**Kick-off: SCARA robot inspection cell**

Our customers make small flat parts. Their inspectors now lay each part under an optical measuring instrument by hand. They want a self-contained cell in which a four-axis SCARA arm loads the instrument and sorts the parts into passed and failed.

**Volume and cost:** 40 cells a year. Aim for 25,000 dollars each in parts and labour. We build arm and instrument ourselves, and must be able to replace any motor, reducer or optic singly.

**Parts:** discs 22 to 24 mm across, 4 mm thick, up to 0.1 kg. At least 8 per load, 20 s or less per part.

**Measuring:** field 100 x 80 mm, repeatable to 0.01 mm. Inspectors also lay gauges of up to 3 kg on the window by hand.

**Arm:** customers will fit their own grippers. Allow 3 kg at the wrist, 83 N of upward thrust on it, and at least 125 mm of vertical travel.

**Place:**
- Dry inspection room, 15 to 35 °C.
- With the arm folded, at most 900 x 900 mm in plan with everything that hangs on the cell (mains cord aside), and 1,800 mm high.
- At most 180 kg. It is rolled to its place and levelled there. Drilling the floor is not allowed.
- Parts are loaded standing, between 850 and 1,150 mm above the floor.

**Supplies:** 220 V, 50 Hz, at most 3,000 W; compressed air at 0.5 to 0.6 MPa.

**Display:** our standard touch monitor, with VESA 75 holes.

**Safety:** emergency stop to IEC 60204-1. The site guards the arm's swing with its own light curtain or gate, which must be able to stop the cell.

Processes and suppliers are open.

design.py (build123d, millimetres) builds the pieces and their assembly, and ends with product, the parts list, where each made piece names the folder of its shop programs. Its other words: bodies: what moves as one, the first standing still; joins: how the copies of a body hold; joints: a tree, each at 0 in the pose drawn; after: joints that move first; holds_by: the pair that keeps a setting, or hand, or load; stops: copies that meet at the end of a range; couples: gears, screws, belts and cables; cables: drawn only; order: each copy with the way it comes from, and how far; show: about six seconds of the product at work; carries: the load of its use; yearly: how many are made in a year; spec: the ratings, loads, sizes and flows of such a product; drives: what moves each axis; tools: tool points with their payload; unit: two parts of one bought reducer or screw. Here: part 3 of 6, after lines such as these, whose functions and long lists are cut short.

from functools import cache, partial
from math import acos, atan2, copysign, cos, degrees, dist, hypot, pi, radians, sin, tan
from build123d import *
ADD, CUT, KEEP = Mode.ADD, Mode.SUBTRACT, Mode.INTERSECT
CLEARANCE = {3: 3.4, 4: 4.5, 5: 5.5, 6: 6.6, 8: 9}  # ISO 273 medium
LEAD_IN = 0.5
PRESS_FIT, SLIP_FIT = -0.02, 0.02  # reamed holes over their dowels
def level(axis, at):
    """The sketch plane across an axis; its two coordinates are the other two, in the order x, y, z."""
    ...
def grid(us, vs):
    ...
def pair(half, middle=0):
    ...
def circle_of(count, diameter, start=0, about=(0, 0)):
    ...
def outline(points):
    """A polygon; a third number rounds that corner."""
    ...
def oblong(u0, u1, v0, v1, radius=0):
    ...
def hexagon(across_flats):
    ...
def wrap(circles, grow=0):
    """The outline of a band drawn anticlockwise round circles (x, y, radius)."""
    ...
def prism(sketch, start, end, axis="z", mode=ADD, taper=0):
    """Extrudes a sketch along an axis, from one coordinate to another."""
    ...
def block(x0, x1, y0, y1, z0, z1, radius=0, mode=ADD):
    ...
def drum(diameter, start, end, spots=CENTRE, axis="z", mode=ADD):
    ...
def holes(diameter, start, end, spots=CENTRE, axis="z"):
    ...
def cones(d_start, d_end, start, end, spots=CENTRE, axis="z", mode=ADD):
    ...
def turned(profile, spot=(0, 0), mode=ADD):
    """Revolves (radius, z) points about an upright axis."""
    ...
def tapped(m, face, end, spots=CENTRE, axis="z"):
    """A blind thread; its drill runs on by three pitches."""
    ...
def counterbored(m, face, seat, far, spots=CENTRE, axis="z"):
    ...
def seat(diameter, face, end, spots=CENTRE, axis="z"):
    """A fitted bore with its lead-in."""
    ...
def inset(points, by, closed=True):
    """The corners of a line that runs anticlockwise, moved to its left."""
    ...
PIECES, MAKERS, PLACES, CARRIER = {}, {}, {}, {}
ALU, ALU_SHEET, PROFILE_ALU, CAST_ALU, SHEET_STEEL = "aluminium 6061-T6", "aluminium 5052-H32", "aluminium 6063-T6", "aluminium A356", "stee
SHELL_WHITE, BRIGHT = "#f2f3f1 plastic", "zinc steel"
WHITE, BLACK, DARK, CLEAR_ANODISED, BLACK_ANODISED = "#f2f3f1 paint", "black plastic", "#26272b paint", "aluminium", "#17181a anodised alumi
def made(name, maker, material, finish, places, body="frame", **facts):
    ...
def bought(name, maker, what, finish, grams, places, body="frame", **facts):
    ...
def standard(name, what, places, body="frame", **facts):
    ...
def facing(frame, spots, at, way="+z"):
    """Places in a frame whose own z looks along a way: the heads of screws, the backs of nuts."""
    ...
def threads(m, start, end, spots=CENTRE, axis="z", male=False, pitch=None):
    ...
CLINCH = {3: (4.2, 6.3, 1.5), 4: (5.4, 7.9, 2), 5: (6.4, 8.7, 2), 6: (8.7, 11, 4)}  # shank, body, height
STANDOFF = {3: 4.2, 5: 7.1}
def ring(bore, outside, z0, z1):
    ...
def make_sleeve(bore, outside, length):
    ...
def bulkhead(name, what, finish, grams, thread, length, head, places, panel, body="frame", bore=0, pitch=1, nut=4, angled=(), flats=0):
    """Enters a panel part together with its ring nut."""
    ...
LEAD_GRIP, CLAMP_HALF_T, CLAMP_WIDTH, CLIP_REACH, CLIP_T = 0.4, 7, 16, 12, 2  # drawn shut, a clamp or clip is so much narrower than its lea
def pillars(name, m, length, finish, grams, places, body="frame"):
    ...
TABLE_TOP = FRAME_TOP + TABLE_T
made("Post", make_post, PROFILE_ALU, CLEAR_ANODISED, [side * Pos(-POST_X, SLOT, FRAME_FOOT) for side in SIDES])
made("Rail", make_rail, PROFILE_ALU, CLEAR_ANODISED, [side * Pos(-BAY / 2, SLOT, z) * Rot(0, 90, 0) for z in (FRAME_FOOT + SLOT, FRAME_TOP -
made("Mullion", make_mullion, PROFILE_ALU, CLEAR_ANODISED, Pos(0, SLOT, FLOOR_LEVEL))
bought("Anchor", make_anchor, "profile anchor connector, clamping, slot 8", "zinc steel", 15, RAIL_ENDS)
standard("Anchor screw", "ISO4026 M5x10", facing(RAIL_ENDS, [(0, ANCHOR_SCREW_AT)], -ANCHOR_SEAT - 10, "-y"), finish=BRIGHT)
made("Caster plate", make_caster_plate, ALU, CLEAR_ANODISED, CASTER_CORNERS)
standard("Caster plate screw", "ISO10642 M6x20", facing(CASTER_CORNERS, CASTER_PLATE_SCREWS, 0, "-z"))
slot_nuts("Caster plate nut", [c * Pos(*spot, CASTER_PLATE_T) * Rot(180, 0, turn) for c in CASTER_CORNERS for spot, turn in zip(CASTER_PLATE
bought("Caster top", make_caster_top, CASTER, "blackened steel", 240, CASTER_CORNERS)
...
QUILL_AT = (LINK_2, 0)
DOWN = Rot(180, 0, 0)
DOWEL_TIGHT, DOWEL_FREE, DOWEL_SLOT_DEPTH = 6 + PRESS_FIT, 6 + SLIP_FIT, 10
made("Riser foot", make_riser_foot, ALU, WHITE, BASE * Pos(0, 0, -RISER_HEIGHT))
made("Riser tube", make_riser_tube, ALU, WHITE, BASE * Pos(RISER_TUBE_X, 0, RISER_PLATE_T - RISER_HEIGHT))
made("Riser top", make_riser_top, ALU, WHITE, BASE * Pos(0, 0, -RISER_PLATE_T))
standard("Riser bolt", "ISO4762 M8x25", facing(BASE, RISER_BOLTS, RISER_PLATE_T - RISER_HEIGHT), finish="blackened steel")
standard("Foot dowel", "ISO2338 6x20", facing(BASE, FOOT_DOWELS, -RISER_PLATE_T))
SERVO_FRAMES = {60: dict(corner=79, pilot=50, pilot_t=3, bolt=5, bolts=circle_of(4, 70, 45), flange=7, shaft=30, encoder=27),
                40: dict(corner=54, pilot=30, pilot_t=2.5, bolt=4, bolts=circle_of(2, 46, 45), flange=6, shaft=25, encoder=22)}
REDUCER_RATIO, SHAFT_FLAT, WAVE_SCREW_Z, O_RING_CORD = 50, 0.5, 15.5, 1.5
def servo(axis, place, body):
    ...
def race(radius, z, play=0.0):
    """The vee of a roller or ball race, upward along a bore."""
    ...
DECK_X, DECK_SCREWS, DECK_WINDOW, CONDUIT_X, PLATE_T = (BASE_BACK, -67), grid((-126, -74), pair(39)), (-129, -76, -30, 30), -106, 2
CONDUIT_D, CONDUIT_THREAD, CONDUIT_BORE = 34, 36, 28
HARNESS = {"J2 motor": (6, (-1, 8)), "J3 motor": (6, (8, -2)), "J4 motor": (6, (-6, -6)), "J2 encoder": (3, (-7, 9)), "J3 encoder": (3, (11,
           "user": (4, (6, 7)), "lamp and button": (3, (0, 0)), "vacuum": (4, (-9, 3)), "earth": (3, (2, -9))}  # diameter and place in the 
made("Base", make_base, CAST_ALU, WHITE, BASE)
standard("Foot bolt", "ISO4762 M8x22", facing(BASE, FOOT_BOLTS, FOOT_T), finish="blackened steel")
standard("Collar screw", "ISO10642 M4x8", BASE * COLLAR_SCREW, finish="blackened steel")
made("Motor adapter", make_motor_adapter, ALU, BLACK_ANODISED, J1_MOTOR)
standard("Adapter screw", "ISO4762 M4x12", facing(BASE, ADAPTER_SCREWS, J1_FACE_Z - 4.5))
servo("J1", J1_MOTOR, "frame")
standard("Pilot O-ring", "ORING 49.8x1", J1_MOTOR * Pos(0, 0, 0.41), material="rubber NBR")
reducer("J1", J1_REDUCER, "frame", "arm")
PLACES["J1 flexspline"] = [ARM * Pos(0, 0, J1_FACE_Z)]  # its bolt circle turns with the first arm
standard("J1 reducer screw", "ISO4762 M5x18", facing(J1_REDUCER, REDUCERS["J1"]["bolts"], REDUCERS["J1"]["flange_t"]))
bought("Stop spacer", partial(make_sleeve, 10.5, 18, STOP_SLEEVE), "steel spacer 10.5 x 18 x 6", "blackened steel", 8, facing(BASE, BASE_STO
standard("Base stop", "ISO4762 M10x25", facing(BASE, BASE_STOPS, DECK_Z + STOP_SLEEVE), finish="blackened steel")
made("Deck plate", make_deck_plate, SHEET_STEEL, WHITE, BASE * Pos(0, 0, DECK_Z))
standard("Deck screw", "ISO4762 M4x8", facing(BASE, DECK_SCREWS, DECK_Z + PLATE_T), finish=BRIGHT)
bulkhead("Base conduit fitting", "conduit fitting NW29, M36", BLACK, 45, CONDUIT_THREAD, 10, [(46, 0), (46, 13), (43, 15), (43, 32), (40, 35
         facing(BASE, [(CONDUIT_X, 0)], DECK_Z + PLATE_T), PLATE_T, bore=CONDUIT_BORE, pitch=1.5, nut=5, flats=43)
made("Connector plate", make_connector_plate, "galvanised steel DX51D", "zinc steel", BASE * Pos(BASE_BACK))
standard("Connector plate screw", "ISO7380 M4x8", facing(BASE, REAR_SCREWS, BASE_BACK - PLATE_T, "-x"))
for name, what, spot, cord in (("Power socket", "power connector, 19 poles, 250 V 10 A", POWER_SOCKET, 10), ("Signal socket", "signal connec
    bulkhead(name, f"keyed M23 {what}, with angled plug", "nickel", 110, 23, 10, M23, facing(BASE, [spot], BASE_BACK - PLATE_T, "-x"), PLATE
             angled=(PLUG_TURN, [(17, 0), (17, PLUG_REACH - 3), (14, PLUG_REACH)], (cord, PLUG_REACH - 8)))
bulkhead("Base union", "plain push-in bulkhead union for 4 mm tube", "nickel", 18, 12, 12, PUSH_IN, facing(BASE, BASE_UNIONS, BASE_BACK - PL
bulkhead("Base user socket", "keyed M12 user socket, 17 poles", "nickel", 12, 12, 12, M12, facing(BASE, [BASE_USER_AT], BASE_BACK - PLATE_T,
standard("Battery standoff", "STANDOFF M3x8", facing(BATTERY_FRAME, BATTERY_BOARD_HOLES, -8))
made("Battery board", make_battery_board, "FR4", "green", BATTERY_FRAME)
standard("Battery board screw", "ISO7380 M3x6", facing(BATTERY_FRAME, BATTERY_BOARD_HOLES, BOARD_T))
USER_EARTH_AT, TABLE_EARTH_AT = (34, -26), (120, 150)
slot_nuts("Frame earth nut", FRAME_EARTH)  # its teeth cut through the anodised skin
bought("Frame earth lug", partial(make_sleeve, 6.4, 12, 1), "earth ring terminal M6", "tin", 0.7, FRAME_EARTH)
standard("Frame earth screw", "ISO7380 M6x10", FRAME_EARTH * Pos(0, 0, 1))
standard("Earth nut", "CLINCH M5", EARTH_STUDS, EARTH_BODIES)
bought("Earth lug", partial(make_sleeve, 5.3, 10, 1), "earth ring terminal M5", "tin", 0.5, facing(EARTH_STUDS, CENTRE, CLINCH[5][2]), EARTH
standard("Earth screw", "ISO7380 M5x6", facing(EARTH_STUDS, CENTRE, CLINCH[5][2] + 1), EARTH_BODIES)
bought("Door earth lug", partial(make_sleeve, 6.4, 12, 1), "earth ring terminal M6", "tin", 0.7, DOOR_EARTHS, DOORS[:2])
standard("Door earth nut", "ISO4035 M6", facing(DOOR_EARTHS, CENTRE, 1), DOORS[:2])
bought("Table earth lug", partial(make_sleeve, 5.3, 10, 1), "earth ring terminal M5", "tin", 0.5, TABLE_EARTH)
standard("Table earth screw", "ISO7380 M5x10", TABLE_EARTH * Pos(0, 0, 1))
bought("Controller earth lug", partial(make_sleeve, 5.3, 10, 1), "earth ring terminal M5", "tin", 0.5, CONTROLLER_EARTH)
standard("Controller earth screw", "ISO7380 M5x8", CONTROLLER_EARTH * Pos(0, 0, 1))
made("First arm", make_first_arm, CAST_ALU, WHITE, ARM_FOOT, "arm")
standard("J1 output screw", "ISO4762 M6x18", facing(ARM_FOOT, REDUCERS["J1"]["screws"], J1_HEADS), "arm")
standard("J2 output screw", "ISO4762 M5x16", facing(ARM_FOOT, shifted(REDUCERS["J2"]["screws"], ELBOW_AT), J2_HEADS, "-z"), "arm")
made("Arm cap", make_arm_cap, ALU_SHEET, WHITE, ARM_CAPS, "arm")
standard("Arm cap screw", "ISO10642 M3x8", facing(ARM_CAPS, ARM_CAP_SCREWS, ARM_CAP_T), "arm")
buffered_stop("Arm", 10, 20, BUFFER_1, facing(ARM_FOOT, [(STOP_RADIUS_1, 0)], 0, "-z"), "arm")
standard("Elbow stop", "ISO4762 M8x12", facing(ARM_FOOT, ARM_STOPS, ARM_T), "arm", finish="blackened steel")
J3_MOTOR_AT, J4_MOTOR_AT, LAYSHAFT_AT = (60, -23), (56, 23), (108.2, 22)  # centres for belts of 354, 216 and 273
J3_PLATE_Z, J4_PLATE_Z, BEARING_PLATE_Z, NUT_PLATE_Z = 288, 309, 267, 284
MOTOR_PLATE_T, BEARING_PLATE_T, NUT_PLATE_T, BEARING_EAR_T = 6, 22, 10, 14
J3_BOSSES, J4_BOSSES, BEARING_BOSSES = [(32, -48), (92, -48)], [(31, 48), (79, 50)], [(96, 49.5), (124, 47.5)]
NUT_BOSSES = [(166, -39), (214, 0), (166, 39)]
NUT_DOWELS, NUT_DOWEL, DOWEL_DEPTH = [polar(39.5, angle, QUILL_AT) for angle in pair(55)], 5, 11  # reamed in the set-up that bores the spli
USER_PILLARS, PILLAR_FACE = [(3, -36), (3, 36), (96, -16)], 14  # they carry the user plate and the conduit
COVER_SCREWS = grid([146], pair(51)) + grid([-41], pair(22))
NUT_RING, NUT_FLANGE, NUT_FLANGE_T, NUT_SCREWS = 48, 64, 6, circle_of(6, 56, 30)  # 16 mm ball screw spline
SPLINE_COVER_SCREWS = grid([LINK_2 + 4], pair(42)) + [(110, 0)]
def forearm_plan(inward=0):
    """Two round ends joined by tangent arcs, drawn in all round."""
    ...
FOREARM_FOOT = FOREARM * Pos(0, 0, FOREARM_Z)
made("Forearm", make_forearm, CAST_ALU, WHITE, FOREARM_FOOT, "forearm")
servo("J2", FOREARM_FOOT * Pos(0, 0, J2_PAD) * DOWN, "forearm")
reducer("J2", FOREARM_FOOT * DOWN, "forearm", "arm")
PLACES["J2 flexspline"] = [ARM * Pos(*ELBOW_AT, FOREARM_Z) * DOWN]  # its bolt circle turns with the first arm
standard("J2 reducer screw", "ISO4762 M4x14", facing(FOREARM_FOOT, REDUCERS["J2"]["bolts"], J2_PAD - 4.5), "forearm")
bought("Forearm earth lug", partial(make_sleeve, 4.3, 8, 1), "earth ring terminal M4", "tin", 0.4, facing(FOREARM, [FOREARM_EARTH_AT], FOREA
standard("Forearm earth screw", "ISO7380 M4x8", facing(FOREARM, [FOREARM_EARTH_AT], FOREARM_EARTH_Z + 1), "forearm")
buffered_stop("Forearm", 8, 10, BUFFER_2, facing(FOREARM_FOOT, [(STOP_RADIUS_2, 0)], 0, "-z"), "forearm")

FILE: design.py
# ---------------------------------------------------------------- J3 and J4: ball screw spline, pulleys and belts
BELT_PITCH, PITCH_LINE, BELT_BACK, BELT_WIDTH, WIDE_BELT, BELT_RATING = 3, 0.38, 1.2, 9, 15, {9: 170, 15: 290}  # HTD 3M; N by width
BELT_BERTH = 3
GROOVE_DEPTH, GROOVE_R, GROOVE_FLANK, TOOTH_TIP_R, TOOTH_WIDTH = 1.28, 0.91, 7, 0.3, BELT_WIDTH + 2  # ISO 13050 H3M
J3_TEETH, J4_TEETH, LAY_TEETH = (36, 44), (16, 54), (20, 64)
J3_BELT_Z, J4_BELT_Z, ROLL_BELT_Z = 270, 291, 248.5
SPLINE_NUT_D, SPLINE_NUT_Z, SPLINE_NUT_SCREWS = 36, (209, 253), circle_of(6, 30)
SCREW_NUT_D, SCREW_NUT_Z, SCREW_NUT_SCREWS = 32, (281, 321), circle_of(6, 25)
NUT_PULLEY_T, LIFT_PULLEY_LIP, ROLL_PULLEY_LIP, NUT_PULLEY_BORE = 12, 1.5, 6, 17
MOTOR_PULLEY_LENGTH, PULLEY_HUB, PULLEY_SCREW_Z, LAY_PINION_LENGTH = 20, 18, 16.5, WIDE_BELT + 4
LAYSHAFT_D, LAYSHAFT_Z, LAYSHAFT_TOP, LAYSHAFT_THREAD = 8, 246.5, 316, 8
BEARING_D, BEARING_SEAT, BEARING_WIDTH, BEARING_FLANGE, BEARING_FLANGE_T = 19, 19.02, 6, 22, 1.5  # F698
PRELOAD_GAP, PRELOAD_HEIGHT, PRELOAD_T, PRELOAD_WAVES = 1, 1.3, 0.25, 4  # the upper outer ring floats on a wave washer, which preloads both bearings and takes up the stack's scatter
BEARING_TOP, LAY_SHIM, LAY_PULLEY_HUB, LAY_SCREW_Z = BEARING_PLATE_Z + BEARING_PLATE_T, 1, 9, 5
LAY_PULLEY_TOP = BEARING_TOP + LAY_SHIM + TOOTH_WIDTH + LAY_PULLEY_HUB
COLLAR_T, LOWER_COLLAR_Z, QUILL_FLAT = 11, 154, 1
UPPER_COLLAR_Z = QUILL_Z + QUILL_LENGTH - COLLAR_T - 1
OVERTRAVEL, LOWER_BUFFER_T, STOP_FLANGE_T, STOP_LIP = 3, 4, 4, 1.5  # a buffer lies so far past each end of the stroke
STOP_SLEEVE_Z = NUT_PLATE_Z + NUT_PLATE_T + NUT_FLANGE_T
LOWER_BUFFER_Z, UPPER_BUFFER_Z = UPPER_COLLAR_Z - (LIFT_STROKE - LIFT_UP) - OVERTRAVEL - LOWER_BUFFER_T, LOWER_COLLAR_Z + COLLAR_T + LIFT_UP + OVERTRAVEL


def pulley_radius(teeth):
    return teeth * BELT_PITCH / (2 * pi) - PITCH_LINE


def belt_line(a, b, teeth, grow=0):
    return wrap([(*a, pulley_radius(teeth[0])), (*b, pulley_radius(teeth[1]))], grow)


def belt_berth():
    return belt_line(LAYSHAFT_AT, QUILL_AT, LAY_TEETH, BELT_BACK + BELT_BERTH)


@cache
def pulley_section(teeth):
    """Round roots, flanks that open outward and rounded tips."""
    r = pulley_radius(teeth)
    groove = wrap([(0, 0, GROOVE_R), (2, 0, GROOVE_R + 2 * sin(radians(GROOVE_FLANK)))])
    with BuildSketch() as section:
        Circle(r)
        with PolarLocations(r - GROOVE_DEPTH + GROOVE_R, teeth):
            add(groove, mode=CUT)
        fillet([v for v in section.vertices() if hypot(v.X, v.Y) > r - 0.01], TOOTH_TIP_R)
    return section.sketch


def flanged_pulley(teeth, width):
    prism(pulley_section(teeth), 1, 1 + width)
    for z in (0, 1 + width):
        drum(2 * pulley_radius(teeth) + 4, z, z + 1)


def make_motor_pulley(teeth):
    with BuildPart() as part:
        flanged_pulley(teeth, TOOTH_WIDTH)
        drum(PULLEY_HUB, 2 + TOOTH_WIDTH, MOTOR_PULLEY_LENGTH)
        holes(8, 0, MOTOR_PULLEY_LENGTH)
        holes(4, 0, PULLEY_HUB / 2, [(0, PULLEY_SCREW_Z)], "x")
    return part.part


def make_layshaft_pinion():
    """Without a hub; its set screw lies under the roots of the teeth."""
    with BuildPart() as part:
        flanged_pulley(LAY_TEETH[0], LAY_PINION_LENGTH - 2)
        holes(LAYSHAFT_D, 0, LAY_PINION_LENGTH)
        holes(4, 0, pulley_radius(LAY_TEETH[0]), [(0, LAY_PINION_LENGTH / 2)], "x")
    return part.part


def toothed(teeth, profile):
    """What turning to a profile leaves of toothed pulley bar."""
    prism(pulley_section(teeth), min(z for _, z in profile), max(z for _, z in profile))
    turned(profile, mode=KEEP)


def nut_pulley_profile(teeth, nut, lip):
    """The face that bears on the nut is z = 0; a lip centres it."""
    r = pulley_radius(teeth) + 0.5
    return [(NUT_PULLEY_BORE / 2, 0), (nut / 2 + 0.01, 0), (nut / 2 + 0.01, 0.3 - lip), (nut / 2 + 0.31, -lip), (r, -lip), (r, NUT_PULLEY_T), (NUT_PULLEY_BORE / 2, NUT_PULLEY_T)]


def nut_pulley(teeth, nut, lip, m, screws):
    with BuildPart() as part:
        toothed(teeth, nut_pulley_profile(teeth, nut, lip))
        counterbored(m, NUT_PULLEY_T, NUT_PULLEY_T - 4, 0, screws)
    return part.part


def make_lift_pulley():
    return nut_pulley(J3_TEETH[1], SCREW_NUT_D, LIFT_PULLEY_LIP, 3, SCREW_NUT_SCREWS)


def make_roll_pulley():
    return nut_pulley(LAY_TEETH[1], SPLINE_NUT_D, ROLL_PULLEY_LIP, 4, SPLINE_NUT_SCREWS)


def lay_pulley_profile():
    r, bore, top = pulley_radius(J4_TEETH[1]) + 0.5, LAYSHAFT_D / 2, LAY_PULLEY_HUB + TOOTH_WIDTH
    return [(bore, 0), (PULLEY_HUB / 2, 0), (PULLEY_HUB / 2, LAY_PULLEY_HUB), (r, LAY_PULLEY_HUB), (r, top), (bore, top)]


def make_layshaft_pulley():
    with BuildPart() as part:
        toothed(J4_TEETH[1], lay_pulley_profile())
        holes(4, 0, PULLEY_HUB / 2, [(0, LAY_SCREW_Z)], "x")
    return part.part


def layshaft_profile():
    r, collar, top = LAYSHAFT_D / 2, BEARING_PLATE_Z - LAYSHAFT_Z, LAYSHAFT_TOP - LAYSHAFT_Z
    return [(0, 0), (r - LEAD_IN, 0), (r - 0.01, LEAD_IN), (r - 0.01, LAY_PINION_LENGTH), (5.2, LAY_PINION_LENGTH), (5.2, collar), (r, collar), (r, top - 0.8), (r - 0.8, top), (0, top)]


LAYSHAFT_FLATS = [pair(3, LAY_PINION_LENGTH / 2), pair(3, LAY_PULLEY_TOP - LAY_SCREW_Z - LAYSHAFT_Z)]


def make_layshaft():
    with BuildPart() as part:
        turned(layshaft_profile())
        for z0, z1 in LAYSHAFT_FLATS:
            block(LAYSHAFT_D / 2 - SHAFT_FLAT, LAYSHAFT_D, *pair(LAYSHAFT_D), z0, z1, mode=CUT)
    return part.part


def make_belt(a, b, teeth, width):
    """Its back and cords, without the teeth"""
    with BuildPart() as part:
        prism(belt_line(a, b, teeth, BELT_BACK), 0, width)
        prism(belt_line(a, b, teeth), 0, width, mode=CUT)
    return part.part


def tension_slots(spots, t):
    for x, y in spots:
        prism(wrap([(x - 1, y, CLEARANCE[4] / 2), (x + 1, y, CLEARANCE[4] / 2)]), 0, t, mode=CUT)


def motor_plate(ears, motor, side):
    """Origin on the motor's axis; the ears lie to one side in y."""
    ears = shifted(ears, (-motor[0], -motor[1]))
    corners = [(-16, -side * 16, 5), (16, -side * 16, 5), (*ears[1], 5.5), (*ears[0], 5.5)]
    with BuildPart() as part:
        prism(wrap(corners[::side]), 0, MOTOR_PLATE_T)
        seat(SERVO_FRAMES[40]["pilot"], MOTOR_PLATE_T, 0)
        holes(4, 0, MOTOR_PLATE_T, [(u, -v) for u, v in SERVO_FRAMES[40]["bolts"]])
        tension_slots(ears, MOTOR_PLATE_T)
    return part.part


def make_lift_motor_plate():
    return motor_plate(J3_BOSSES, J3_MOTOR_AT, -1)


def make_roll_motor_plate():
    return motor_plate(J4_BOSSES, J4_MOTOR_AT, 1)


def make_bearing_plate():
    ears = shifted(BEARING_BOSSES, (-LAYSHAFT_AT[0], -LAYSHAFT_AT[1]))
    with BuildPart() as part:
        prism(wrap([(0, 0, 13), (*ears[1], 6.5), (*ears[0], 6.5)]), 0, BEARING_PLATE_T)
        holes(BEARING_FLANGE + 0.5, 0, BEARING_FLANGE_T)
        holes(BEARING_FLANGE + 0.5, BEARING_PLATE_T, BEARING_PLATE_T - BEARING_FLANGE_T - PRELOAD_GAP)
        seat(BEARING_SEAT, BEARING_FLANGE_T, BEARING_PLATE_T)
        holes(5.3, 0, BEARING_EAR_T, ears)  # play to tension the second belt
        holes(9, BEARING_EAR_T, BEARING_PLATE_T, ears)
    return part.part


def make_bearing_outer_ring():
    with BuildPart() as part:
        turned(ring(12.05, BEARING_D, 0, BEARING_WIDTH))
        turned(ring(BEARING_D, BEARING_FLANGE, 0, BEARING_FLANGE_T))
    return part.part


def make_preload_washer():
    strip, rise = oblong(BEARING_D / 2 + 0.1, BEARING_FLANGE / 2 - 0.05, 0, PRELOAD_T), PRELOAD_HEIGHT - PRELOAD_T
    with BuildPart() as wave:
        loft([Rot(0, 0, phase / PRELOAD_WAVES) * Pos(0, 0, rise * sin(radians(phase / 2)) ** 2) * (Plane.XZ * strip) for phase in range(0, 361, 30)])
    with BuildPart() as part:
        with PolarLocations(0, PRELOAD_WAVES):
            add(wave.part)
    return part.part


def make_nut_plate():
    """Two dowels hold its seat in line with the spline nut's."""
    ears, dowels = shifted(NUT_BOSSES, (-LINK_2, 0)), shifted(NUT_DOWELS, (-LINK_2, 0))
    with BuildPart() as part:
        prism(wrap([(*spot, 5.5) for spot in (ears[0], dowels[0], ears[1], dowels[1], ears[2])] + [(0, 0, NUT_FLANGE / 2 + 2)]), 0, NUT_PLATE_T)
        seat(NUT_RING, NUT_PLATE_T, 0)
        holes(4, 0, NUT_PLATE_T, NUT_SCREWS)
        holes(CLEARANCE[4], 0, NUT_PLATE_T, ears)
        seat(NUT_DOWEL + SLIP_FIT, 0, NUT_PLATE_T, dowels)
    return part.part


def make_nut_ring(nut):
    """Outer ring of a nut's support bearing: flange above z = 0, pilot below."""
    with BuildPart() as part:
        turned([(nut / 2 + 0.03, -10), (NUT_RING / 2 - LEAD_IN, -10), (NUT_RING / 2 - 0.01, LEAD_IN - 10), (NUT_RING / 2 - 0.01, 0), (NUT_FLANGE / 2, 0), (NUT_FLANGE / 2, NUT_FLANGE_T),
                (nut / 2 + 0.03, NUT_FLANGE_T), *race(nut / 2, 2, 0.03)[::-1], *race(nut / 2, -6, 0.03)[::-1]])
        holes(CLEARANCE[4], 0, NUT_FLANGE_T, NUT_SCREWS)
    return part.part


SPLINE_GROOVES = circle_of(3, QUILL_D + 1, 90)


def make_nut(diameter, z0, z1, screws, keyed):
    """Turns in its ring; the pulley's face is z0."""
    with BuildPart() as part:
        turned([(QUILL_D / 2 + 0.03, z0), (diameter / 2, z0), *race(diameter / 2, -6), *race(diameter / 2, 2), (diameter / 2, z1), (QUILL_D / 2 + 0.03, z1)])
        if keyed:
            drum(2.9, z0 + 9, z1 - 3, SPLINE_GROOVES)  # the rows of balls
        holes(4 if keyed else 3, z0, z0 + 7, screws)
    return part.part


def make_quill():
    """Three straight grooves carry the roll; the screw's thread is left plain"""
    with BuildPart() as part:
        turned(ring(QUILL_BORE, QUILL_D, 0, QUILL_LENGTH))
        chamfer(part.edges().filter_by(GeomType.CIRCLE).filter_by(lambda e: e.radius > QUILL_BORE / 2 + 1), 2 * LEAD_IN)
        holes(3, 0, QUILL_LENGTH, SPLINE_GROOVES)
        block(*pair(QUILL_D), -QUILL_D, QUILL_FLAT - QUILL_D / 2, 0, LOWER_COLLAR_Z - QUILL_Z, mode=CUT)  # the flat lies between two grooves, clocks the tool and is the zero of J4
    return part.part


def stop_sleeve_profile():
    """It stands still on the screw nut's ring, whose face is z = 0, and arches over the turning nut."""
    top, grip, bore, rim = LOWER_BUFFER_Z - STOP_SLEEVE_Z, NUT_FLANGE / 2 + 0.05, SCREW_NUT_D / 2 + 1, NUT_FLANGE / 2 + 2
    return [(grip, -STOP_LIP), (rim, -STOP_LIP), (rim, STOP_FLANGE_T), (bore + 3, STOP_FLANGE_T), (bore + 3, top - 1), (bore + 2, top), (9, top), (9, top - 6), (bore, top - 6), (bore, 0), (grip, 0)]


def make_stop_sleeve():
    with BuildPart() as part:
        turned(stop_sleeve_profile())
        holes(CLEARANCE[4], 0, STOP_FLANGE_T, NUT_SCREWS)
    return part.part


def make_collar(diameter):
    """Slit on +x; the screw crosses the slit along y."""
    screw = [(diameter / 4 + QUILL_D / 4, COLLAR_T / 2)]
    with BuildPart() as part:
        turned(ring(QUILL_D, diameter, 0, COLLAR_T))
        block(0, diameter, -0.75, 0.75, 0, COLLAR_T, mode=CUT)
        counterbored(3, diameter, 4, 0, screw, "y")
        holes(3, -diameter, 0, screw, "y")
    return part.part


def collar(name, diameter, place):
    screw = [(diameter / 4 + QUILL_D / 4, COLLAR_T / 2)]
    bought(name, partial(make_collar, diameter), f"slit clamp collar 16 x {diameter}", "steel", diameter + 8, place, "quill", threads=threads(3, -0.75, -9, screw, "y"))
    standard(name + " screw", "ISO4762 M3x12", facing(place, screw, 4, "+y"), "quill")


def motor_pulley(name, teeth, places, body):
    bought(name, partial(make_motor_pulley, teeth), f"timing pulley 3M, {teeth} teeth, bore 8", "aluminium", teeth, places, body, threads=threads(4, 4, PULLEY_HUB / 2, [(0, PULLEY_SCREW_Z)], "x"))
    standard(name + " screw", "ISO4026 M4x5", facing(places, [(0, PULLEY_SCREW_Z)], 4 - SHAFT_FLAT + 5, "+x"), body)


def belt(name, length, a, b, teeth, z, width=BELT_WIDTH):
    bought(name, partial(make_belt, a, b, teeth, width), f"high-torque toothed belt HTD {length}-3M-{width}, {BELT_RATING[width]} N", "black rubber", round(length * width / 360), FOREARM * Pos(0, 0, z), "forearm", material="rubber")


SPLINE_SET = "ball screw spline 16 x 16, hollow, with rotary screw nut, and rotary spline nut with ball retainers"  # the screw nut never leaves the shaft
SPLINE_RING, SCREW_RING = WRIST * Pos(0, 0, FOREARM_Z) * DOWN, WRIST * Pos(0, 0, NUT_PLATE_Z + NUT_PLATE_T)

SPLINE_SPAN = (FOREARM_Z - SPLINE_NUT_Z[1], FOREARM_Z - SPLINE_NUT_Z[0])
SCREW_SPAN = tuple(z - NUT_PLATE_Z - NUT_PLATE_T for z in SCREW_NUT_Z)
ROLL_PULLEY, LIFT_PULLEY = TOOL * Pos(0, 0, SPLINE_NUT_Z[1]), WRIST * Pos(0, 0, SCREW_NUT_Z[0]) * DOWN
LAYSHAFT = FOREARM * Pos(*LAYSHAFT_AT) * Rot(0, 0, -90)
J3_MOTOR = FOREARM * Pos(*J3_MOTOR_AT, J3_PLATE_Z + MOTOR_PLATE_T) * DOWN
J4_MOTOR = FOREARM * Pos(*J4_MOTOR_AT, J4_PLATE_Z + MOTOR_PLATE_T) * DOWN
bought("Quill", make_quill, SPLINE_SET, "steel", 280, TOOL * Pos(0, 0, QUILL_Z) * Rot(0, 0, 180), "quill")
bought("Spline nut ring", partial(make_nut_ring, SPLINE_NUT_D), SPLINE_SET, "steel", 150, SPLINE_RING, "forearm")
bought("Spline nut", partial(make_nut, SPLINE_NUT_D, *SPLINE_SPAN, SPLINE_NUT_SCREWS, True), SPLINE_SET, "steel", 190, TOOL * Pos(0, 0, FOREARM_Z) * DOWN, "spindle", threads=threads(4, SPLINE_SPAN[0], SPLINE_SPAN[0] + 7, SPLINE_NUT_SCREWS))
bought("Screw nut ring", partial(make_nut_ring, SCREW_NUT_D), SPLINE_SET, "steel", 170, SCREW_RING, "forearm")
bought("Screw nut", partial(make_nut, SCREW_NUT_D, *SCREW_SPAN, SCREW_NUT_SCREWS, False), SPLINE_SET, "steel", 190, SCREW_RING, "screw nut", threads=threads(3, SCREW_SPAN[0], SCREW_SPAN[0] + 7, SCREW_NUT_SCREWS))
standard("Spline ring screw", "ISO4762 M4x14", facing(SPLINE_RING, NUT_SCREWS, NUT_FLANGE_T), "forearm")
standard("Screw ring screw", "ISO4762 M4x18", facing(SCREW_RING, NUT_SCREWS, NUT_FLANGE_T + STOP_FLANGE_T), "forearm")
made("Roll pulley", make_roll_pulley, ALU, CLEAR_ANODISED, ROLL_PULLEY, "spindle")
standard("Roll pulley screw", "ISO4762 M4x14", facing(ROLL_PULLEY, SPLINE_NUT_SCREWS, NUT_PULLEY_T - 4), "spindle")
made("Lift pulley", make_lift_pulley, ALU, CLEAR_ANODISED, LIFT_PULLEY, "screw nut")
standard("Lift pulley screw", "ISO4762 M3x14", facing(LIFT_PULLEY, SCREW_NUT_SCREWS, NUT_PULLEY_T - 4), "screw nut")
made("Stop sleeve", make_stop_sleeve, ALU, "aluminium", WRIST * Pos(0, 0, STOP_SLEEVE_Z), "forearm")
bought("Lower buffer", partial(make_sleeve, 18, 36, LOWER_BUFFER_T), "buffer ring 18 x 36 x 4, 90 Shore A", "black rubber", 4, WRIST * Pos(0, 0, LOWER_BUFFER_Z), "forearm", material="rubber NBR")
bought("Upper buffer", partial(make_sleeve, 18, 30, SPLINE_NUT_Z[0] - UPPER_BUFFER_Z), "buffer ring 18 x 30 x 3, 90 Shore A", "black rubber", 2, TOOL * Pos(0, 0, UPPER_BUFFER_Z), "spindle", material="rubber NBR")
standard("Nut dowel", f"ISO2338 {NUT_DOWEL}x16", facing(FOREARM, NUT_DOWELS, NUT_PLATE_Z - 8), "forearm")
made("Nut plate", make_nut_plate, ALU, CLEAR_ANODISED, WRIST * Pos(0, 0, NUT_PLATE_Z), "forearm")
standard("Nut plate screw", "ISO4762 M4x18", facing(FOREARM, NUT_BOSSES, NUT_PLATE_Z + NUT_PLATE_T), "forearm")
made("Bearing plate", make_bearing_plate, ALU, CLEAR_ANODISED, FOREARM * Pos(*LAYSHAFT_AT, BEARING_PLATE_Z), "forearm")
standard("Bearing plate screw", "ISO4762 M4x22", facing(FOREARM, BEARING_BOSSES, BEARING_PLATE_Z + BEARING_EAR_T), "forearm")
LAY_BEARINGS, LAY_PULLEY = [LAYSHAFT * Pos(0, 0, BEARING_PLATE_Z), LAYSHAFT * Pos(0, 0, BEARING_TOP) * DOWN], LAYSHAFT * Pos(0, 0, LAY_PULLEY_TOP) * DOWN
bought("Bearing outer ring", make_bearing_outer_ring, "flanged ball bearing F698ZZ", "steel", 5.5, LAY_BEARINGS, "forearm")
bought("Bearing inner ring", partial(make_sleeve, LAYSHAFT_D, 12, BEARING_WIDTH), "flanged ball bearing F698ZZ", "steel", 2.5, LAY_BEARINGS, "layshaft")
bought("Preload washer", make_preload_washer, f"wave spring washer 19.2 x 22 x 0.25 with {PRELOAD_WAVES} waves, for a 19 mm bearing", "blackened steel", 0.2,
       LAYSHAFT * Pos(0, 0, BEARING_TOP - BEARING_FLANGE_T - (PRELOAD_GAP + PRELOAD_HEIGHT) / 2), "forearm", material="spring steel", flexible=True)
bought("Bearing spacer", partial(make_sleeve, LAYSHAFT_D + 0.1, 11, BEARING_PLATE_T - 2 * BEARING_WIDTH), "spacer ring 8 x 11 x 10", "steel", 3, LAY_BEARINGS[0] * Pos(0, 0, BEARING_WIDTH), "layshaft")
bought("Layshaft shim", partial(make_sleeve, LAYSHAFT_D + 0.1, 11, LAY_SHIM), "shim ring 8 x 11 x 1", "steel", 0.3, LAYSHAFT * Pos(0, 0, BEARING_TOP), "layshaft")
made("Layshaft", make_layshaft, "steel C45", "blackened steel", LAYSHAFT * Pos(0, 0, LAYSHAFT_Z), "layshaft",
     threads=threads(8, LAYSHAFT_TOP - LAYSHAFT_Z, LAYSHAFT_TOP - LAYSHAFT_Z - LAYSHAFT_THREAD, male=True))
made("Layshaft pulley", make_layshaft_pulley, ALU, CLEAR_ANODISED, LAY_PULLEY, "layshaft")
standard("Layshaft pulley screw", "ISO4026 M4x5", facing(LAY_PULLEY, [(0, LAY_SCREW_Z)], LAYSHAFT_D / 2 - SHAFT_FLAT + 5, "+x"), "layshaft")
standard("Layshaft nut", "ISO4035 M8", LAYSHAFT * Pos(0, 0, LAY_PULLEY_TOP), "layshaft")
LAY_PINION = LAYSHAFT * Pos(0, 0, LAYSHAFT_Z + LAY_PINION_LENGTH) * DOWN
bought("Layshaft pinion", make_layshaft_pinion, f"timing pulley 3M, {LAY_TEETH[0]} teeth, for belt {WIDE_BELT}, bore 8", "aluminium", 11, LAY_PINION, "layshaft",
       threads=threads(4, LAYSHAFT_D / 2, pulley_radius(LAY_TEETH[0]) - GROOVE_DEPTH, [(0, LAY_PINION_LENGTH / 2)], "x"))
standard("Layshaft pinion screw", "ISO4026 M4x4", facing(LAY_PINION, [(0, LAY_PINION_LENGTH / 2)], LAYSHAFT_D / 2 - SHAFT_FLAT + 4, "+x"), "layshaft")
made("Lift motor plate", make_lift_motor_plate, ALU, CLEAR_ANODISED, FOREARM * Pos(*J3_MOTOR_AT, J3_PLATE_Z), "forearm")
made("Roll motor plate", make_roll_motor_plate, ALU, CLEAR_ANODISED, FOREARM * Pos(*J4_MOTOR_AT, J4_PLATE_Z), "forearm")
standard("Lift plate screw", "ISO4762 M4x14", facing(FOREARM, J3_BOSSES, J3_PLATE_Z + MOTOR_PLATE_T), "forearm")
standard("Roll plate screw", "ISO4762 M4x14", facing(FOREARM, J4_BOSSES, J4_PLATE_Z + MOTOR_PLATE_T), "forearm")
servo("J3", J3_MOTOR, "forearm")
servo("J4", J4_MOTOR, "forearm")
motor_pulley("J3 pinion", J3_TEETH[0], [J3_MOTOR * Pos(0, 0, MOTOR_PLATE_T + MOTOR_PULLEY_LENGTH) * DOWN], "J3 rotor")
motor_pulley("J4 pinion", J4_TEETH[0], [J4_MOTOR * Pos(0, 0, MOTOR_PLATE_T + MOTOR_PULLEY_LENGTH) * DOWN], "J4 rotor")
belt("Lift belt", 354, J3_MOTOR_AT, QUILL_AT, J3_TEETH, J3_BELT_Z)
belt("First roll belt", 216, J4_MOTOR_AT, LAYSHAFT_AT, J4_TEETH, J4_BELT_Z)
belt("Second roll belt", 273, LAYSHAFT_AT, QUILL_AT, LAY_TEETH, ROLL_BELT_Z, WIDE_BELT)
collar("Upper collar", 36, TOOL * Pos(0, 0, UPPER_COLLAR_Z))
collar("Lower collar", 30, TOOL * Pos(0, 0, LOWER_COLLAR_Z))

# ---------------------------------------------------------------- Forearm covers
COVER_WALL, COVER_STEP, COVER_LEAN, COVER_LUG, COVER_GROOVE = 2.5, 3.5, 1.2, 4, 10
COVER_ROOF = [(-60, 400), (20, 401), (235, 314)]  # level, then one arc down to the nose
HUMP_FOOT, HUMP_HEAD = [(-43, 22), (-6, 49), (62, 54), (132, 36)], [(-42, 21), (-6, 48), (60, 49), (114, 30)]  # one side
HUMP_Z, TOWER_D, TOWER_FOOT = 366, (53, 47), 330
USER_PLATE, USER_PLATE_GAP = [(-24, 12, 8), (3, 35, 7), (98, 17, 8)], 0.5  # corners and their radii, one side; the cover passes over it and the conduit
TIE_PLATE, TIE_PLATE_T, TIE_POSTS, TIE_POST = (2, 40, 27, 35), 3, grid((16, 30), [31]), 20
USER_UNIONS, LAMP_AT, RELEASE_AT, USER_SOCKET_AT = grid([76], pair(13)), (53, 12), (53, -12), (37, 0)
SPLINE_COVER_Z, SPLINE_COVER_LUG, SPLINE_COVER_RIB = 200, 5, (52, 14)  # the rib's reach toward the elbow, and half its width


def hump_section(half, inward, z):
    corners = inset([(x, -y) for x, y in half] + half[::-1], inward)
    radii = [22, 60, 120, 20]
    return level("z", z) * outline([(*p, r - inward) for p, r in zip(corners, radii + radii[::-1])])


def cover_body(inward):
    """The cover's outside, or with a wall's thickness the room in it."""
    foot = COVER_Z - (inward > 0)
    with BuildPart() as body:
        prism(forearm_plan(COVER_STEP + inward), foot, COVER_TOP, taper=COVER_LEAN)
        with BuildSketch() as side:
            with BuildLine():
                tail, crest, nose = [(x, z - inward) for x, z in COVER_ROOF[:2]] + [(COVER_ROOF[2][0], COVER_ROOF[2][1] - 1.4 * inward)]
                TangentArc(crest, nose, tangent=Line(tail, crest) % 1)
                Polyline(nose, (nose[0], foot - 1), (tail[0], foot - 1), tail)
            make_face()
        prism(side.sketch, -80, 80, "y", KEEP)
        fillet([e for e in body.edges() if e.bounding_box().min.Z > COVER_Z and e.geom_type != GeomType.LINE], 8 - inward)
        with BuildPart(mode=Mode.PRIVATE) as hump:
            loft([hump_section(HUMP_FOOT, inward, HUMP_Z), hump_section(HUMP_HEAD, inward, COVER_TOP - inward)])
            fillet(hump.edges().group_by(Axis.Z)[-1], 3 - inward / 2)
        add(hump.part)
        cones(TOWER_D[0] - 2 * inward, TOWER_D[1] - 2 * inward, TOWER_FOOT, TOWER_TOP + (inward > 0), [QUILL_AT])
    return body.part


def screw_grooves(grow=0):
    """Flutes that open outward, down to each screw's lug."""
    with BuildSketch() as grooves:
        for x, y in COVER_SCREWS:
            out = (x, y + copysign(12, y)) if x > 0 else (x - 11, y + copysign(5, y))
            add(wrap([(x, y, COVER_GROOVE / 2), (*out, COVER_GROOVE / 2 + 2)], grow))
    return grooves.sketch


def user_plate_plan(grow=0):
    return wrap([(x, -y, r) for x, y, r in USER_PLATE] + USER_PLATE[::-1], grow)


def make_forearm_cover():
    """In the forearm's own coordinates."""
    with BuildPart() as room:
        add(cover_body(COVER_WALL))
        prism(screw_grooves(COVER_WALL), COVER_Z - 2, COVER_TOP, mode=CUT)
        turned([(d / 2 - inward, z) for d, z, inward in ((TOWER_D[0], TOWER_FOOT, 0), (TOWER_D[1], TOWER_TOP + 1, 0), (TOWER_D[1], TOWER_TOP + 1, COVER_WALL), (TOWER_D[0], TOWER_FOOT, COVER_WALL))],
               QUILL_AT, CUT)  # the tower runs on inside and keeps fingers from the belts
    with BuildPart() as part:
        add(cover_body(0))
        add(room.part, mode=CUT)
        prism(screw_grooves(), COVER_Z + COVER_LUG, COVER_TOP + 1, mode=CUT)
        holes(CLEARANCE[4], COVER_Z, COVER_Z + COVER_LUG, COVER_SCREWS)
        prism(user_plate_plan(USER_PLATE_GAP), COVER_TOP - 9, COVER_TOP + 1, mode=CUT)
    return part.part


def make_user_plate():
    with BuildPart() as part:
        prism(user_plate_plan(), 0, PLATE_T)
        holes(CONDUIT_THREAD + 0.4, 0, PLATE_T)
        holes(12.2, 0, PLATE_T, USER_UNIONS + [LAMP_AT, RELEASE_AT, USER_SOCKET_AT])
        holes(CLEARANCE[6], 0, PLATE_T, USER_PILLARS)
        holes(CLINCH[5][0], 0, PLATE_T, [USER_EARTH_AT])
        holes(STANDOFF[3], 0, PLATE_T, TIE_POSTS)
    return part.part


def make_tie_plate():
    """The user's leads are tied to it."""
    with BuildPart() as part:
        block(*TIE_PLATE, 0, TIE_PLATE_T, 2)
        holes(CLEARANCE[3], 0, TIE_PLATE_T, TIE_POSTS)
    return part.part


def make_conduit_seal():
    """Grips the leads where they leave the conduit"""
    with BuildPart() as part:
        drum(CONDUIT_BORE + 1.5, 0, 8)
        for d, (u, v) in HARNESS.values():
            holes(d, 0, 8, [(-u, v)])
    return part.part


def make_spline_cover():
    """Origin on the quill's axis, at the forearm's underside."""
    low = SPLINE_COVER_Z - FOREARM_Z
    screws = shifted(SPLINE_COVER_SCREWS, (-LINK_2, 0))
    with BuildPart() as part:
        prism(wrap([(*screws[0], 6), (0, 0, 39), (*screws[1], 6), (-68, 14, 6), (-68, -14, 6)]), -SPLINE_COVER_LUG, 0)
        turned([(0, 0), (37.5, 0), (37.5, -14), (24, -25), (23, low), (0, low)])
        prism(outline([(0, -SPLINE_COVER_LUG), (-SPLINE_COVER_RIB[0], -SPLINE_COVER_LUG), (-26, -25, 4), (0, -25)]), *pair(SPLINE_COVER_RIB[1]), "y")
        turned([(0, 0), (35, 0), (35, -12.5), (21, -23.5), (20.5, low + 2), (16.5, low + 2), (16.5, low), (0, low)], mode=CUT)
        holes(CLEARANCE[3], -SPLINE_COVER_LUG, 0, screws)
    return part.part


USER_TOP = COVER_TOP + PLATE_T
made("Forearm cover", make_forearm_cover, "PA12", WHITE, FOREARM, "forearm")
standard("Cover screw", "ISO7380 M4x12", facing(FOREARM, COVER_SCREWS, COVER_Z + COVER_LUG), "forearm", finish=BRIGHT)
pillars("User plate pillar", 6, COVER_TOP - FOREARM_Z - J2_PAD, "zinc steel", 115, facing(FOREARM_FOOT, USER_PILLARS, J2_PAD), "forearm")
made("User plate", make_user_plate, ALU_SHEET, WHITE, FOREARM * Pos(0, 0, COVER_TOP), "forearm")
standard("User plate screw", "ISO7380 M6x12", facing(FOREARM, USER_PILLARS, USER_TOP), "forearm")
standard("Tie post", f"STANDOFF M3x{TIE_POST}", facing(FOREARM, TIE_POSTS, COVER_TOP), "forearm")
made("Tie plate", make_tie_plate, ALU_SHEET, WHITE, FOREARM * Pos(0, 0, COVER_TOP + TIE_POST), "forearm")
standard("Tie plate screw", "ISO7380 M3x8", facing(FOREARM, TIE_POSTS, COVER_TOP + TIE_POST + TIE_PLATE_T), "forearm")

CONDUIT_RISE, ELBOW = PLACES["Base conduit fitting"][0].position, FOREARM.position
ARCH = Pos(CONDUIT_RISE.X, CONDUIT_RISE.Y, BASE.position.Z) * Rot(0, 0, degrees(atan2(ELBOW.Y - CONDUIT_RISE.Y, ELBOW.X - CONDUIT_RISE.X)))
ARCH_SPAN, SWIVEL = hypot(ELBOW.X - CONDUIT_RISE.X, ELBOW.Y - CONDUIT_RISE.Y), Pos(0, 0, 26) * Rot(0, -22, 0)
ARCH_END = ARCH * Pos(ARCH_SPAN, 0, USER_TOP)
bulkhead("Forearm conduit fitting", "swivel conduit fitting NW29, M36", BLACK, 70, CONDUIT_THREAD, 10, [(48, 0), (48, 15), (41, 15), (41, 27)], [ARCH_END], PLATE_T, "forearm", CONDUIT_BORE, 1.5, 5,
         (SWIVEL, [(36, -4), (46, 4), (53, 12), (53, 28), (47, 36)], (CONDUIT_D + 0.4, 12)), flats=43)
bought("Conduit seal", make_conduit_seal, "multi-hole sealing insert for M36", "black rubber", 4, ARCH_END, "forearm", material="rubber NBR")
bulkhead("User union", "push-in bulkhead union for 4 mm tube", "nickel", 18, 12, 12, PUSH_IN, facing(FOREARM, USER_UNIONS, USER_TOP), PLATE_T, "forearm", bore=4.2)
bought("Union ring", partial(make_sleeve, 9, 12, 3), "push-in bulkhead union for 4 mm tube", "#1f6fd0 plastic", 0.2, facing(FOREARM, USER_UNIONS, USER_TOP + PUSH_IN[-2][1]), "forearm")
bulkhead("Run lamp", "indicator lamp 24 V, red dome", "#f03010 plastic", 8, 12, 12, [(19, 0), (19, 7), (17, 12), (12, 16), (5, 18)], facing(FOREARM, [LAMP_AT], USER_TOP), PLATE_T, "forearm")
bulkhead("Brake release", "push button 24 V, brake release", "nickel", 8, 12, 12, [(15, 0), (15, 2), (9, 2), (9, 4)], facing(FOREARM, [RELEASE_AT], USER_TOP), PLATE_T, "forearm")
bulkhead("User socket", "keyed M12 user socket, 17 poles", "nickel", 12, 12, 12, M12, facing(FOREARM, [USER_SOCKET_AT], USER_TOP), PLATE_T, "forearm")
made("Spline cover", make_spline_cover, "PA12", WHITE, WRIST * Pos(0, 0, FOREARM_Z), "forearm")
standard("Spline cover screw", "ISO7380 M3x10", facing(FOREARM, SPLINE_COVER_SCREWS, FOREARM_Z - SPLINE_COVER_LUG, "-z"), "forearm", finish=BRIGHT)

# ---------------------------------------------------------------- Suction tool (x toward the cup)
BAR_T, BAR_WIDTH, BAR_TIP_T, BAR_TIP_FROM, BAR_TAIL, BAR_SLIT = 10, 20, 6, 175, -22, 2
BAR_Z, BAR_TIP, BAR_HUB = LOWER_COLLAR_Z - BAR_T, TOOL_OFFSET + 13, 26
BAR_SCREW, CUP_AT, FILTER_AT = [(-15, BAR_T / 2)], (TOOL_OFFSET, 0), (141, 0)
BAR_SET_SCREW = [(0, BAR_T / 2)]
STEM_Z, CUP_Z, CUP_HEIGHT = (-24, 31), -48, 24


def tool_bar_plan():
    with BuildSketch() as plan:
        add(oblong(BAR_TAIL, BAR_TIP, *pair(BAR_WIDTH / 2), 4))
        Circle(BAR_HUB / 2)
        fillet([v for v in plan.vertices() if abs(hypot(v.X, v.Y) - BAR_HUB / 2) < 0.01 and abs(abs(v.Y) - BAR_WIDTH / 2) < 0.01], 5)
    return plan.sketch


def make_tool_bar():
    with BuildPart() as part:
        prism(tool_bar_plan(), 0, BAR_T)
        block(BAR_TIP_FROM, BAR_TIP, *pair(BAR_WIDTH), BAR_TIP_T, BAR_T, mode=CUT)
        seat(QUILL_D, BAR_T, 0)
        block(BAR_TAIL, 0, *pair(BAR_SLIT / 2), 0, BAR_T, mode=CUT)
        holes(CLEARANCE[4], BAR_WIDTH / 2, 0, BAR_SCREW, "y")
        holes(4, 0, -BAR_WIDTH / 2, BAR_SCREW, "y")
        holes(4, 0, BAR_HUB / 2, BAR_SET_SCREW, "y")
        holes(10.5, 0, BAR_T, [CUP_AT])
        holes(5, 0, BAR_T, [FILTER_AT])
    return part.part


def make_cup_stem():
    with BuildPart() as part:
        turned([(1.5, STEM_Z[0] - 10), (2.5, STEM_Z[0] - 10), (3.8, STEM_Z[0] - 7.8), (3, STEM_Z[0] - 7), (3, STEM_Z[0]), (4.5, STEM_Z[0]), (4.5, -16), (5, -16), (5, 16), (4.5, 16), (4.5, STEM_Z[1]), (2.1, STEM_Z[1]), (2.1, 20), (1.5, 20)])
    return part.part


def make_suction_cup():
    """Its lip seals on a circle of 17, and so on discs from 21 to the pocket's size wherever they lie in it."""
    with BuildPart() as part:
        turned([(8.5, 0), (10, 0.5), (7.5, 5), (10.5, 8.5), (7.5, 12), (10, 15), (8, 17), (8, CUP_HEIGHT), (3, CUP_HEIGHT), (3, 17), (6, 14), (5.5, 5)])
    return part.part


def make_line_filter():
    with BuildPart() as part:
        drum(5, -7, 0)
        prism(hexagon(9), 0, 5)
        drum(11, -14, 14, [(0, 10)], "x")
        holes(4.2, -14, 14, [(0, 10)], "x")
    return part.part


BAR = TOOL * Pos(0, 0, BAR_Z)
made("Tool bar", make_tool_bar, ALU, CLEAR_ANODISED, BAR, "quill")
standard("Tool bar screw", "ISO4762 M4x20", facing(BAR, BAR_SCREW, BAR_WIDTH / 2, "+y"), "quill")
standard("Tool set screw", "ISO4026 M4x6", facing(BAR, BAR_SET_SCREW, QUILL_D / 2 - QUILL_FLAT + 6, "+y"), "quill")
bought("Cup stem", make_cup_stem, "suction cup holder M10x1 with push-in port", "nickel", 22, BAR * Pos(*CUP_AT), "quill", threads=threads(10, 16, -16, male=True, pitch=1))
standard("Stem nut", "ISO4035 M10x1", facing(BAR, [CUP_AT], BAR_TIP_T) + facing(BAR, [CUP_AT], 0, "-z"), "quill")
bought("Suction cup", make_suction_cup, "bellows suction cup 20 mm, NBR", "black rubber", 3, BAR * Pos(*CUP_AT, CUP_Z), "quill", material="rubber NBR")
bought("Line filter", make_line_filter, "in-line vacuum filter for 4 mm tube, M5 foot", "#dfe3ea plastic", 6, BAR * Pos(*FILTER_AT, BAR_T), "quill", threads=threads(5, 0, -7, male=True))
bought("Filter ring", partial(make_sleeve, 11, 13, 4), "in-line vacuum filter for 4 mm tube, M5 foot", "#1f6fd0 plastic", 0.2, facing(BAR, [(0, BAR_T + 10)], FILTER_AT[0] + 10, "+x"), "quill")

# ---------------------------------------------------------------- Measuring instrument (x from its middle; y and z as in the cell)
INSTRUMENT_X, OPTICAL_Y = -130, 248
INSTRUMENT = Pos(INSTRUMENT_X)
OPTICAL_AXIS = (0, OPTICAL_Y)
BED_Z, BED_T, BED_HALF, BED_Y = 790, 20, 117, (135, 656.5)
BED_TOP = BED_Z + BED_T
BED_FEET, BED_CABLE_AT = grid(pair(75), (197, 628)), (0, 585)
BED_SIDE_SCREWS, BED_BACK_SCREWS = grid((168, 430), [BED_Z + 12]), grid(pair(45), [BED_Z + 12])
STAGE_HALF, STAGE_DEPTH, STAGE_Z, STAGE_TOP, STAGE_SPIGOT_Z, DECK_TOP = 114, 202, 972, 991, 960, 911
STAGE_POSTS, STAGE_POST_D, STAGE_POST_SCREW_Z, STAGE_SCREW = grid(pair(100), pair(83, OPTICAL_Y)), 20, 895, (302, 965)
STAGE_GLASS, STAGE_GLASS_T = 150, 5
BACKLIGHT_SCREWS, BACKLIGHT_SHIM = circle_of(4, 130, 0, OPTICAL_AXIS), 1  # its shims are peeled until its beam lies along the lens's axis
COLUMN_HALF, COLUMN_Y, COLUMN_TOP, COLUMN_GROOVE_HALF, COLUMN_GROOVE_Y = 80, (498, 528), 1412, 28, 510
COLUMN_BOLTS, COLUMN_DOWELS = grid(pair(50), [513]), grid(pair(68), [513])
GUSSET_X, GUSSET_T, GUSSET_REACH, GUSSET_TOP, GUSSET_SCREWS_Z, GUSSET_FOOT_Y = 71, 12, 612, 1190, (860, 1010, 1160), (555, 595)
GUIDE_X, GUIDE_Z, GUIDE_SCREWS_Z, BLOCKS_Z = 55, (1100, 1400), range(1130, 1400, 60), (1185, 1315)  # size 15 rail
BLOCK_SCREWS = grid(pair(13), pair(13))
GUIDE_HALF, GUIDE_SHOULDER = 7.5, 2  # each rail is pressed against a shoulder; both are milled in one set-up
CARRIAGE_HALF, CARRIAGE_Y, CARRIAGE_Z, TONGUE, TONGUE_T = 75, (450, 470), (1150, 1350), 80, 9
FOCUS_Y, FOCUS_LEAD, FOCUS_DOWN, FOCUS_UP = 488, 4, 35, 40
FOCUS_AXIS = (0, FOCUS_Y)
FOCUS_MOTOR_Z, FOCUS_BRACKET_T, FIXED_SUPPORT_Z, SUPPORT_T = 1058, 10, 1103, 22
FOCUS_NUT_Z = FIXED_SUPPORT_Z + SUPPORT_T + FOCUS_DOWN
NUT_BLOCK_Z = (FOCUS_NUT_Z + 8, FOCUS_NUT_Z + 38)
FREE_SUPPORT_Z = NUT_BLOCK_Z[1] + FOCUS_UP
FOCUS_SCREWS_X, STEPPER_SCREWS, FOCUS_NUT_SCREWS = pair(22), grid(pair(15.5), pair(15.5)), grid(pair(16), [0])  # NEMA 17; 1204 nut
COLUMN_BACK_SCREWS = grid(FOCUS_SCREWS_X, [FOCUS_MOTOR_Z + FOCUS_BRACKET_T / 2, FIXED_SUPPORT_Z + SUPPORT_T / 2, FREE_SUPPORT_Z + SUPPORT_T / 2])
NUT_BLOCK_SCREWS = grid(FOCUS_SCREWS_X, [sum(NUT_BLOCK_Z) / 2 + 6])
HOME_SENSOR_AT, CARRIAGE_CABLE_AT, COLUMN_CABLE_AT, HEAD_CABLE_AT, CABLE_HOLE = (0, 1375), (0, 1310), (0, 850), (0, 385), 24
HEAD_LEADS = [(5, (-5, -3)), (6, (4.5, -3.5)), (3.5, (-3.5, 5)), (4, (4, 5))]  # camera, monitor, ring light and the monitor's 24 V: diameter and place in the carriage's grommet
LOOP_X, RISE_X, LOOP_R, LOOP_Z, COLUMN_SLOT = (-4, 4, -12, 12), (-50, 50, -42, 42), 50, 1105, 30  # continuous-flex leads, side by side in a loop of over eight diameters' radius
LOOP_CLAMP_Z, LOOP_CLAMP_SCREWS, BACK_PILLAR = 1150, grid(pair(27), [0]), 110  # each lead rises through the clamp, and comes down through it again into the loop
LOOP_Y = COLUMN_Y[1] + BACK_PILLAR + CLAMP_HALF_T
HEAD_HALF, HEAD_Y, HEAD_PLATE_Z, HEAD_PLATE_T, HEAD_R = 118, (120, 450), 1242, 15, 10
HEAD_Z, HEAD_CORNER = HEAD_PLATE_Z + HEAD_PLATE_T, 18
HEAD_RIM = HEAD_Z - 2  # the cover stands in a rebate
HEAD_EDGE_SCREWS = grid((-55, 0, 55), [HEAD_PLATE_Z + HEAD_PLATE_T / 2])
HEAD_DOWELS, HEAD_DOWEL = grid(pair(30), [HEAD_PLATE_Z + HEAD_PLATE_T / 2]), 5
BRACKET_X, BRACKET_T, BRACKET_NOSE, BRACKET_SCREWS_Z, BRACKET_SCREWS_Y = 25, 12, 345, (1285, 1332), (365, 415)
LENS_D, LENS_Z, LENS_TOP, LENS_SCREWS = 150, 1141, 1480, circle_of(4, 168, 45, OPTICAL_AXIS)
SHROUD_HALF, SHROUD_Y, SHROUD_Z, APRON_Y, APRON_Z, APRON_BLEND, SKIN = 100, (140, 459), 1153, 420, 1056, 10, 3
STRIP_Y, STRIP_Z, STRIP_T, STRIP_SCREWS_Y, SHROUD_SCREWS = (215, 442), 1215, 10, (300, 390), grid((228, 330, 432), [1223]) + [(330, 1163)]
RING_D, RING_Z, RING_RIM, RING_NECK, RING_TOP, RING_BORE, RING_SCREW_Z = 205, 1122, 16, 175, 1162, 140, 1147

LED_BOARD, LED_BOARD_SCREWS, LED_BOARD_SEAT, RING_CABLE_AT = (146, 196), circle_of(4, 156, 45), 11, (0, 94)
RING_SOCKET_AT = (0, 382)
FRONT_PLATE_Y, BACK_HALF, BACK_Y, BACK_TOP, BACK_R = 462, 110, 660, 1441, 30
SHELL, SHELL_DRAFT, LUG, LUG_REACH = 3.5, 1.1, 12, 5  # moulded covers; a lug's screw lies so far from the wall
SHELL_FILLET, SHUT_OFF = 2, 3  # the radius in a cover's inside corners, and the least lean at which its mould's halves meet
BACK_TAB, BACK_TAB_FLANK, BACK_TAB_DEPTH = 70, 20, 6.5  # half its width, the run of each flank, and how far it hangs under the back cover's edge
FRONT_PLATE_SCREWS, FRONT_PLATE_SPACERS = grid(pair(BACK_HALF - SHELL - LUG_REACH), (940, 1023, 1160, 1400)), grid(pair(71), (950, 1075, 1403))
WELL, WELL_DEPTH = (26, 17), 18.5  # a moulded screw well at its mouth and at its floor
WELL_HOLE, BUSH_FLANGE = 8.4, 1  # a steel bush takes each screw's clamping force off the plastic
HEAD_WELLS, BACK_WELLS, COVER_POST_D = grid(pair(72), (152, 370)), grid(pair(44), (960, 1235)), 12
COVER_HALF, COVER_FRONT, COVER_BROW, COVER_CHIN, CHIN_BLEND, COVER_SLOPE = 125, 88, 878, 815, 10, 33
PANEL_BUTTONS_X, PANEL_BUTTON_V, FASCIA = (-78, 0, 78), 25, (212, 46)
HEAD_SHOULDER, HEAD_TOP, HEAD_LEAN, HEAD_BACK_TOP = 1546, 1567, 14, 418
MONITOR, MONITOR_T, MONITOR_Z, MONITOR_STAND, VESA = (314, 204), 42, 1414, 54, grid(pair(37.5), pair(37.5))  # VESA 75
DRIVER_BOARD, DRIVER_BOARD_AT, DRIVER_BOARD_HOLES, BOARD_PILLAR = (80, 60), (-55, 405), grid(pair(35), pair(25)), 10
STEPPER_DRIVE_AT, STEPPER_DRIVE_SCREWS = (55, 405), grid([0], pair(40))


def make_bed():
    with BuildPart() as part:
        block(*pair(BED_HALF), *BED_Y, BED_Z, BED_TOP, 28)
        holes(8, BED_Z, BED_TOP, BED_FEET)
        holes(40, BED_Z, BED_TOP, [BED_CABLE_AT])
        counterbored(8, BED_Z, BED_Z + 9, BED_TOP, COLUMN_BOLTS)
        seat(DOWEL_TIGHT, BED_TOP, BED_Z, COLUMN_DOWELS)
        counterbored(6, BED_Z, BED_Z + 7, BED_TOP, STAGE_POSTS + grid(pair(GUSSET_X), GUSSET_FOOT_Y))
        counterbored(5, BED_Z, BED_Z + 7, BED_TOP, BACKLIGHT_SCREWS)
        tapped(3, BED_TOP, BED_TOP - 7, shifted(DRIVER_BOARD_HOLES, DRIVER_BOARD_AT))
        tapped(4, BED_TOP, BED_TOP - 8, shifted(STEPPER_DRIVE_SCREWS, STEPPER_DRIVE_AT))
        for side in (-1, 1):
            tapped(4, side * BED_HALF, side * (BED_HALF - 10), BED_SIDE_SCREWS, "x")
        tapped(4, BED_Y[1], BED_Y[1] - 9, BED_BACK_SCREWS, "y")
    return part.part


def make_levelling_foot():
    """The bed's underside is z = 0."""
    floor = TABLE_TOP - BED_Z
    with BuildPart() as part:
        turned([(0, floor), (19, floor), (19, floor + 16), (17, floor + 18), (4, floor + 18), (4, 15), (0, 15)])
        holes(8, floor, floor + 13)
    return part.part


def post_profile(diameter, length):
    r = diameter / 2
    return [(0, 0), (r - LEAD_IN, 0), (r, LEAD_IN), (r, length - LEAD_IN), (r - LEAD_IN, length), (0, length)]


POST_THREAD = 16


def round_post(diameter, length):
    turned(post_profile(diameter, length))
    tapped(6, 0, POST_THREAD)
    tapped(6, length, length - POST_THREAD)


def make_stage_post():
    with BuildPart() as part:
        round_post(STAGE_POST_D, STAGE_SPIGOT_Z - BED_TOP)
        holes(4, *pair(STAGE_POST_D / 2), [(0, STAGE_POST_SCREW_Z - BED_TOP)], "x")
    return part.part


def make_stage_plate():
    """Origin on the optical axis."""
    posts = shifted(STAGE_POSTS, (0, -OPTICAL_Y))
    spigot = STAGE_HALF - 1.3 - SKIN
    with BuildPart() as part:
        block(*pair(STAGE_HALF), *pair(STAGE_DEPTH / 2), STAGE_Z, STAGE_TOP, 8)
        block(*pair(spigot), *pair(STAGE_DEPTH / 2 - 1.3 - SKIN), STAGE_SPIGOT_Z, STAGE_Z, 6)
        holes(STAGE_GLASS - 10, STAGE_SPIGOT_Z, STAGE_TOP)
        seat(STAGE_GLASS + 0.2, STAGE_TOP, STAGE_TOP - STAGE_GLASS_T)
        counterbored(6, STAGE_TOP, STAGE_SPIGOT_Z + 17, STAGE_SPIGOT_Z, posts)
        for side in (-1, 1):
            tapped(3, side * spigot, side * (spigot - 7), [(STAGE_SCREW[0] - OPTICAL_Y, STAGE_SCREW[1])], "x")
    return part.part
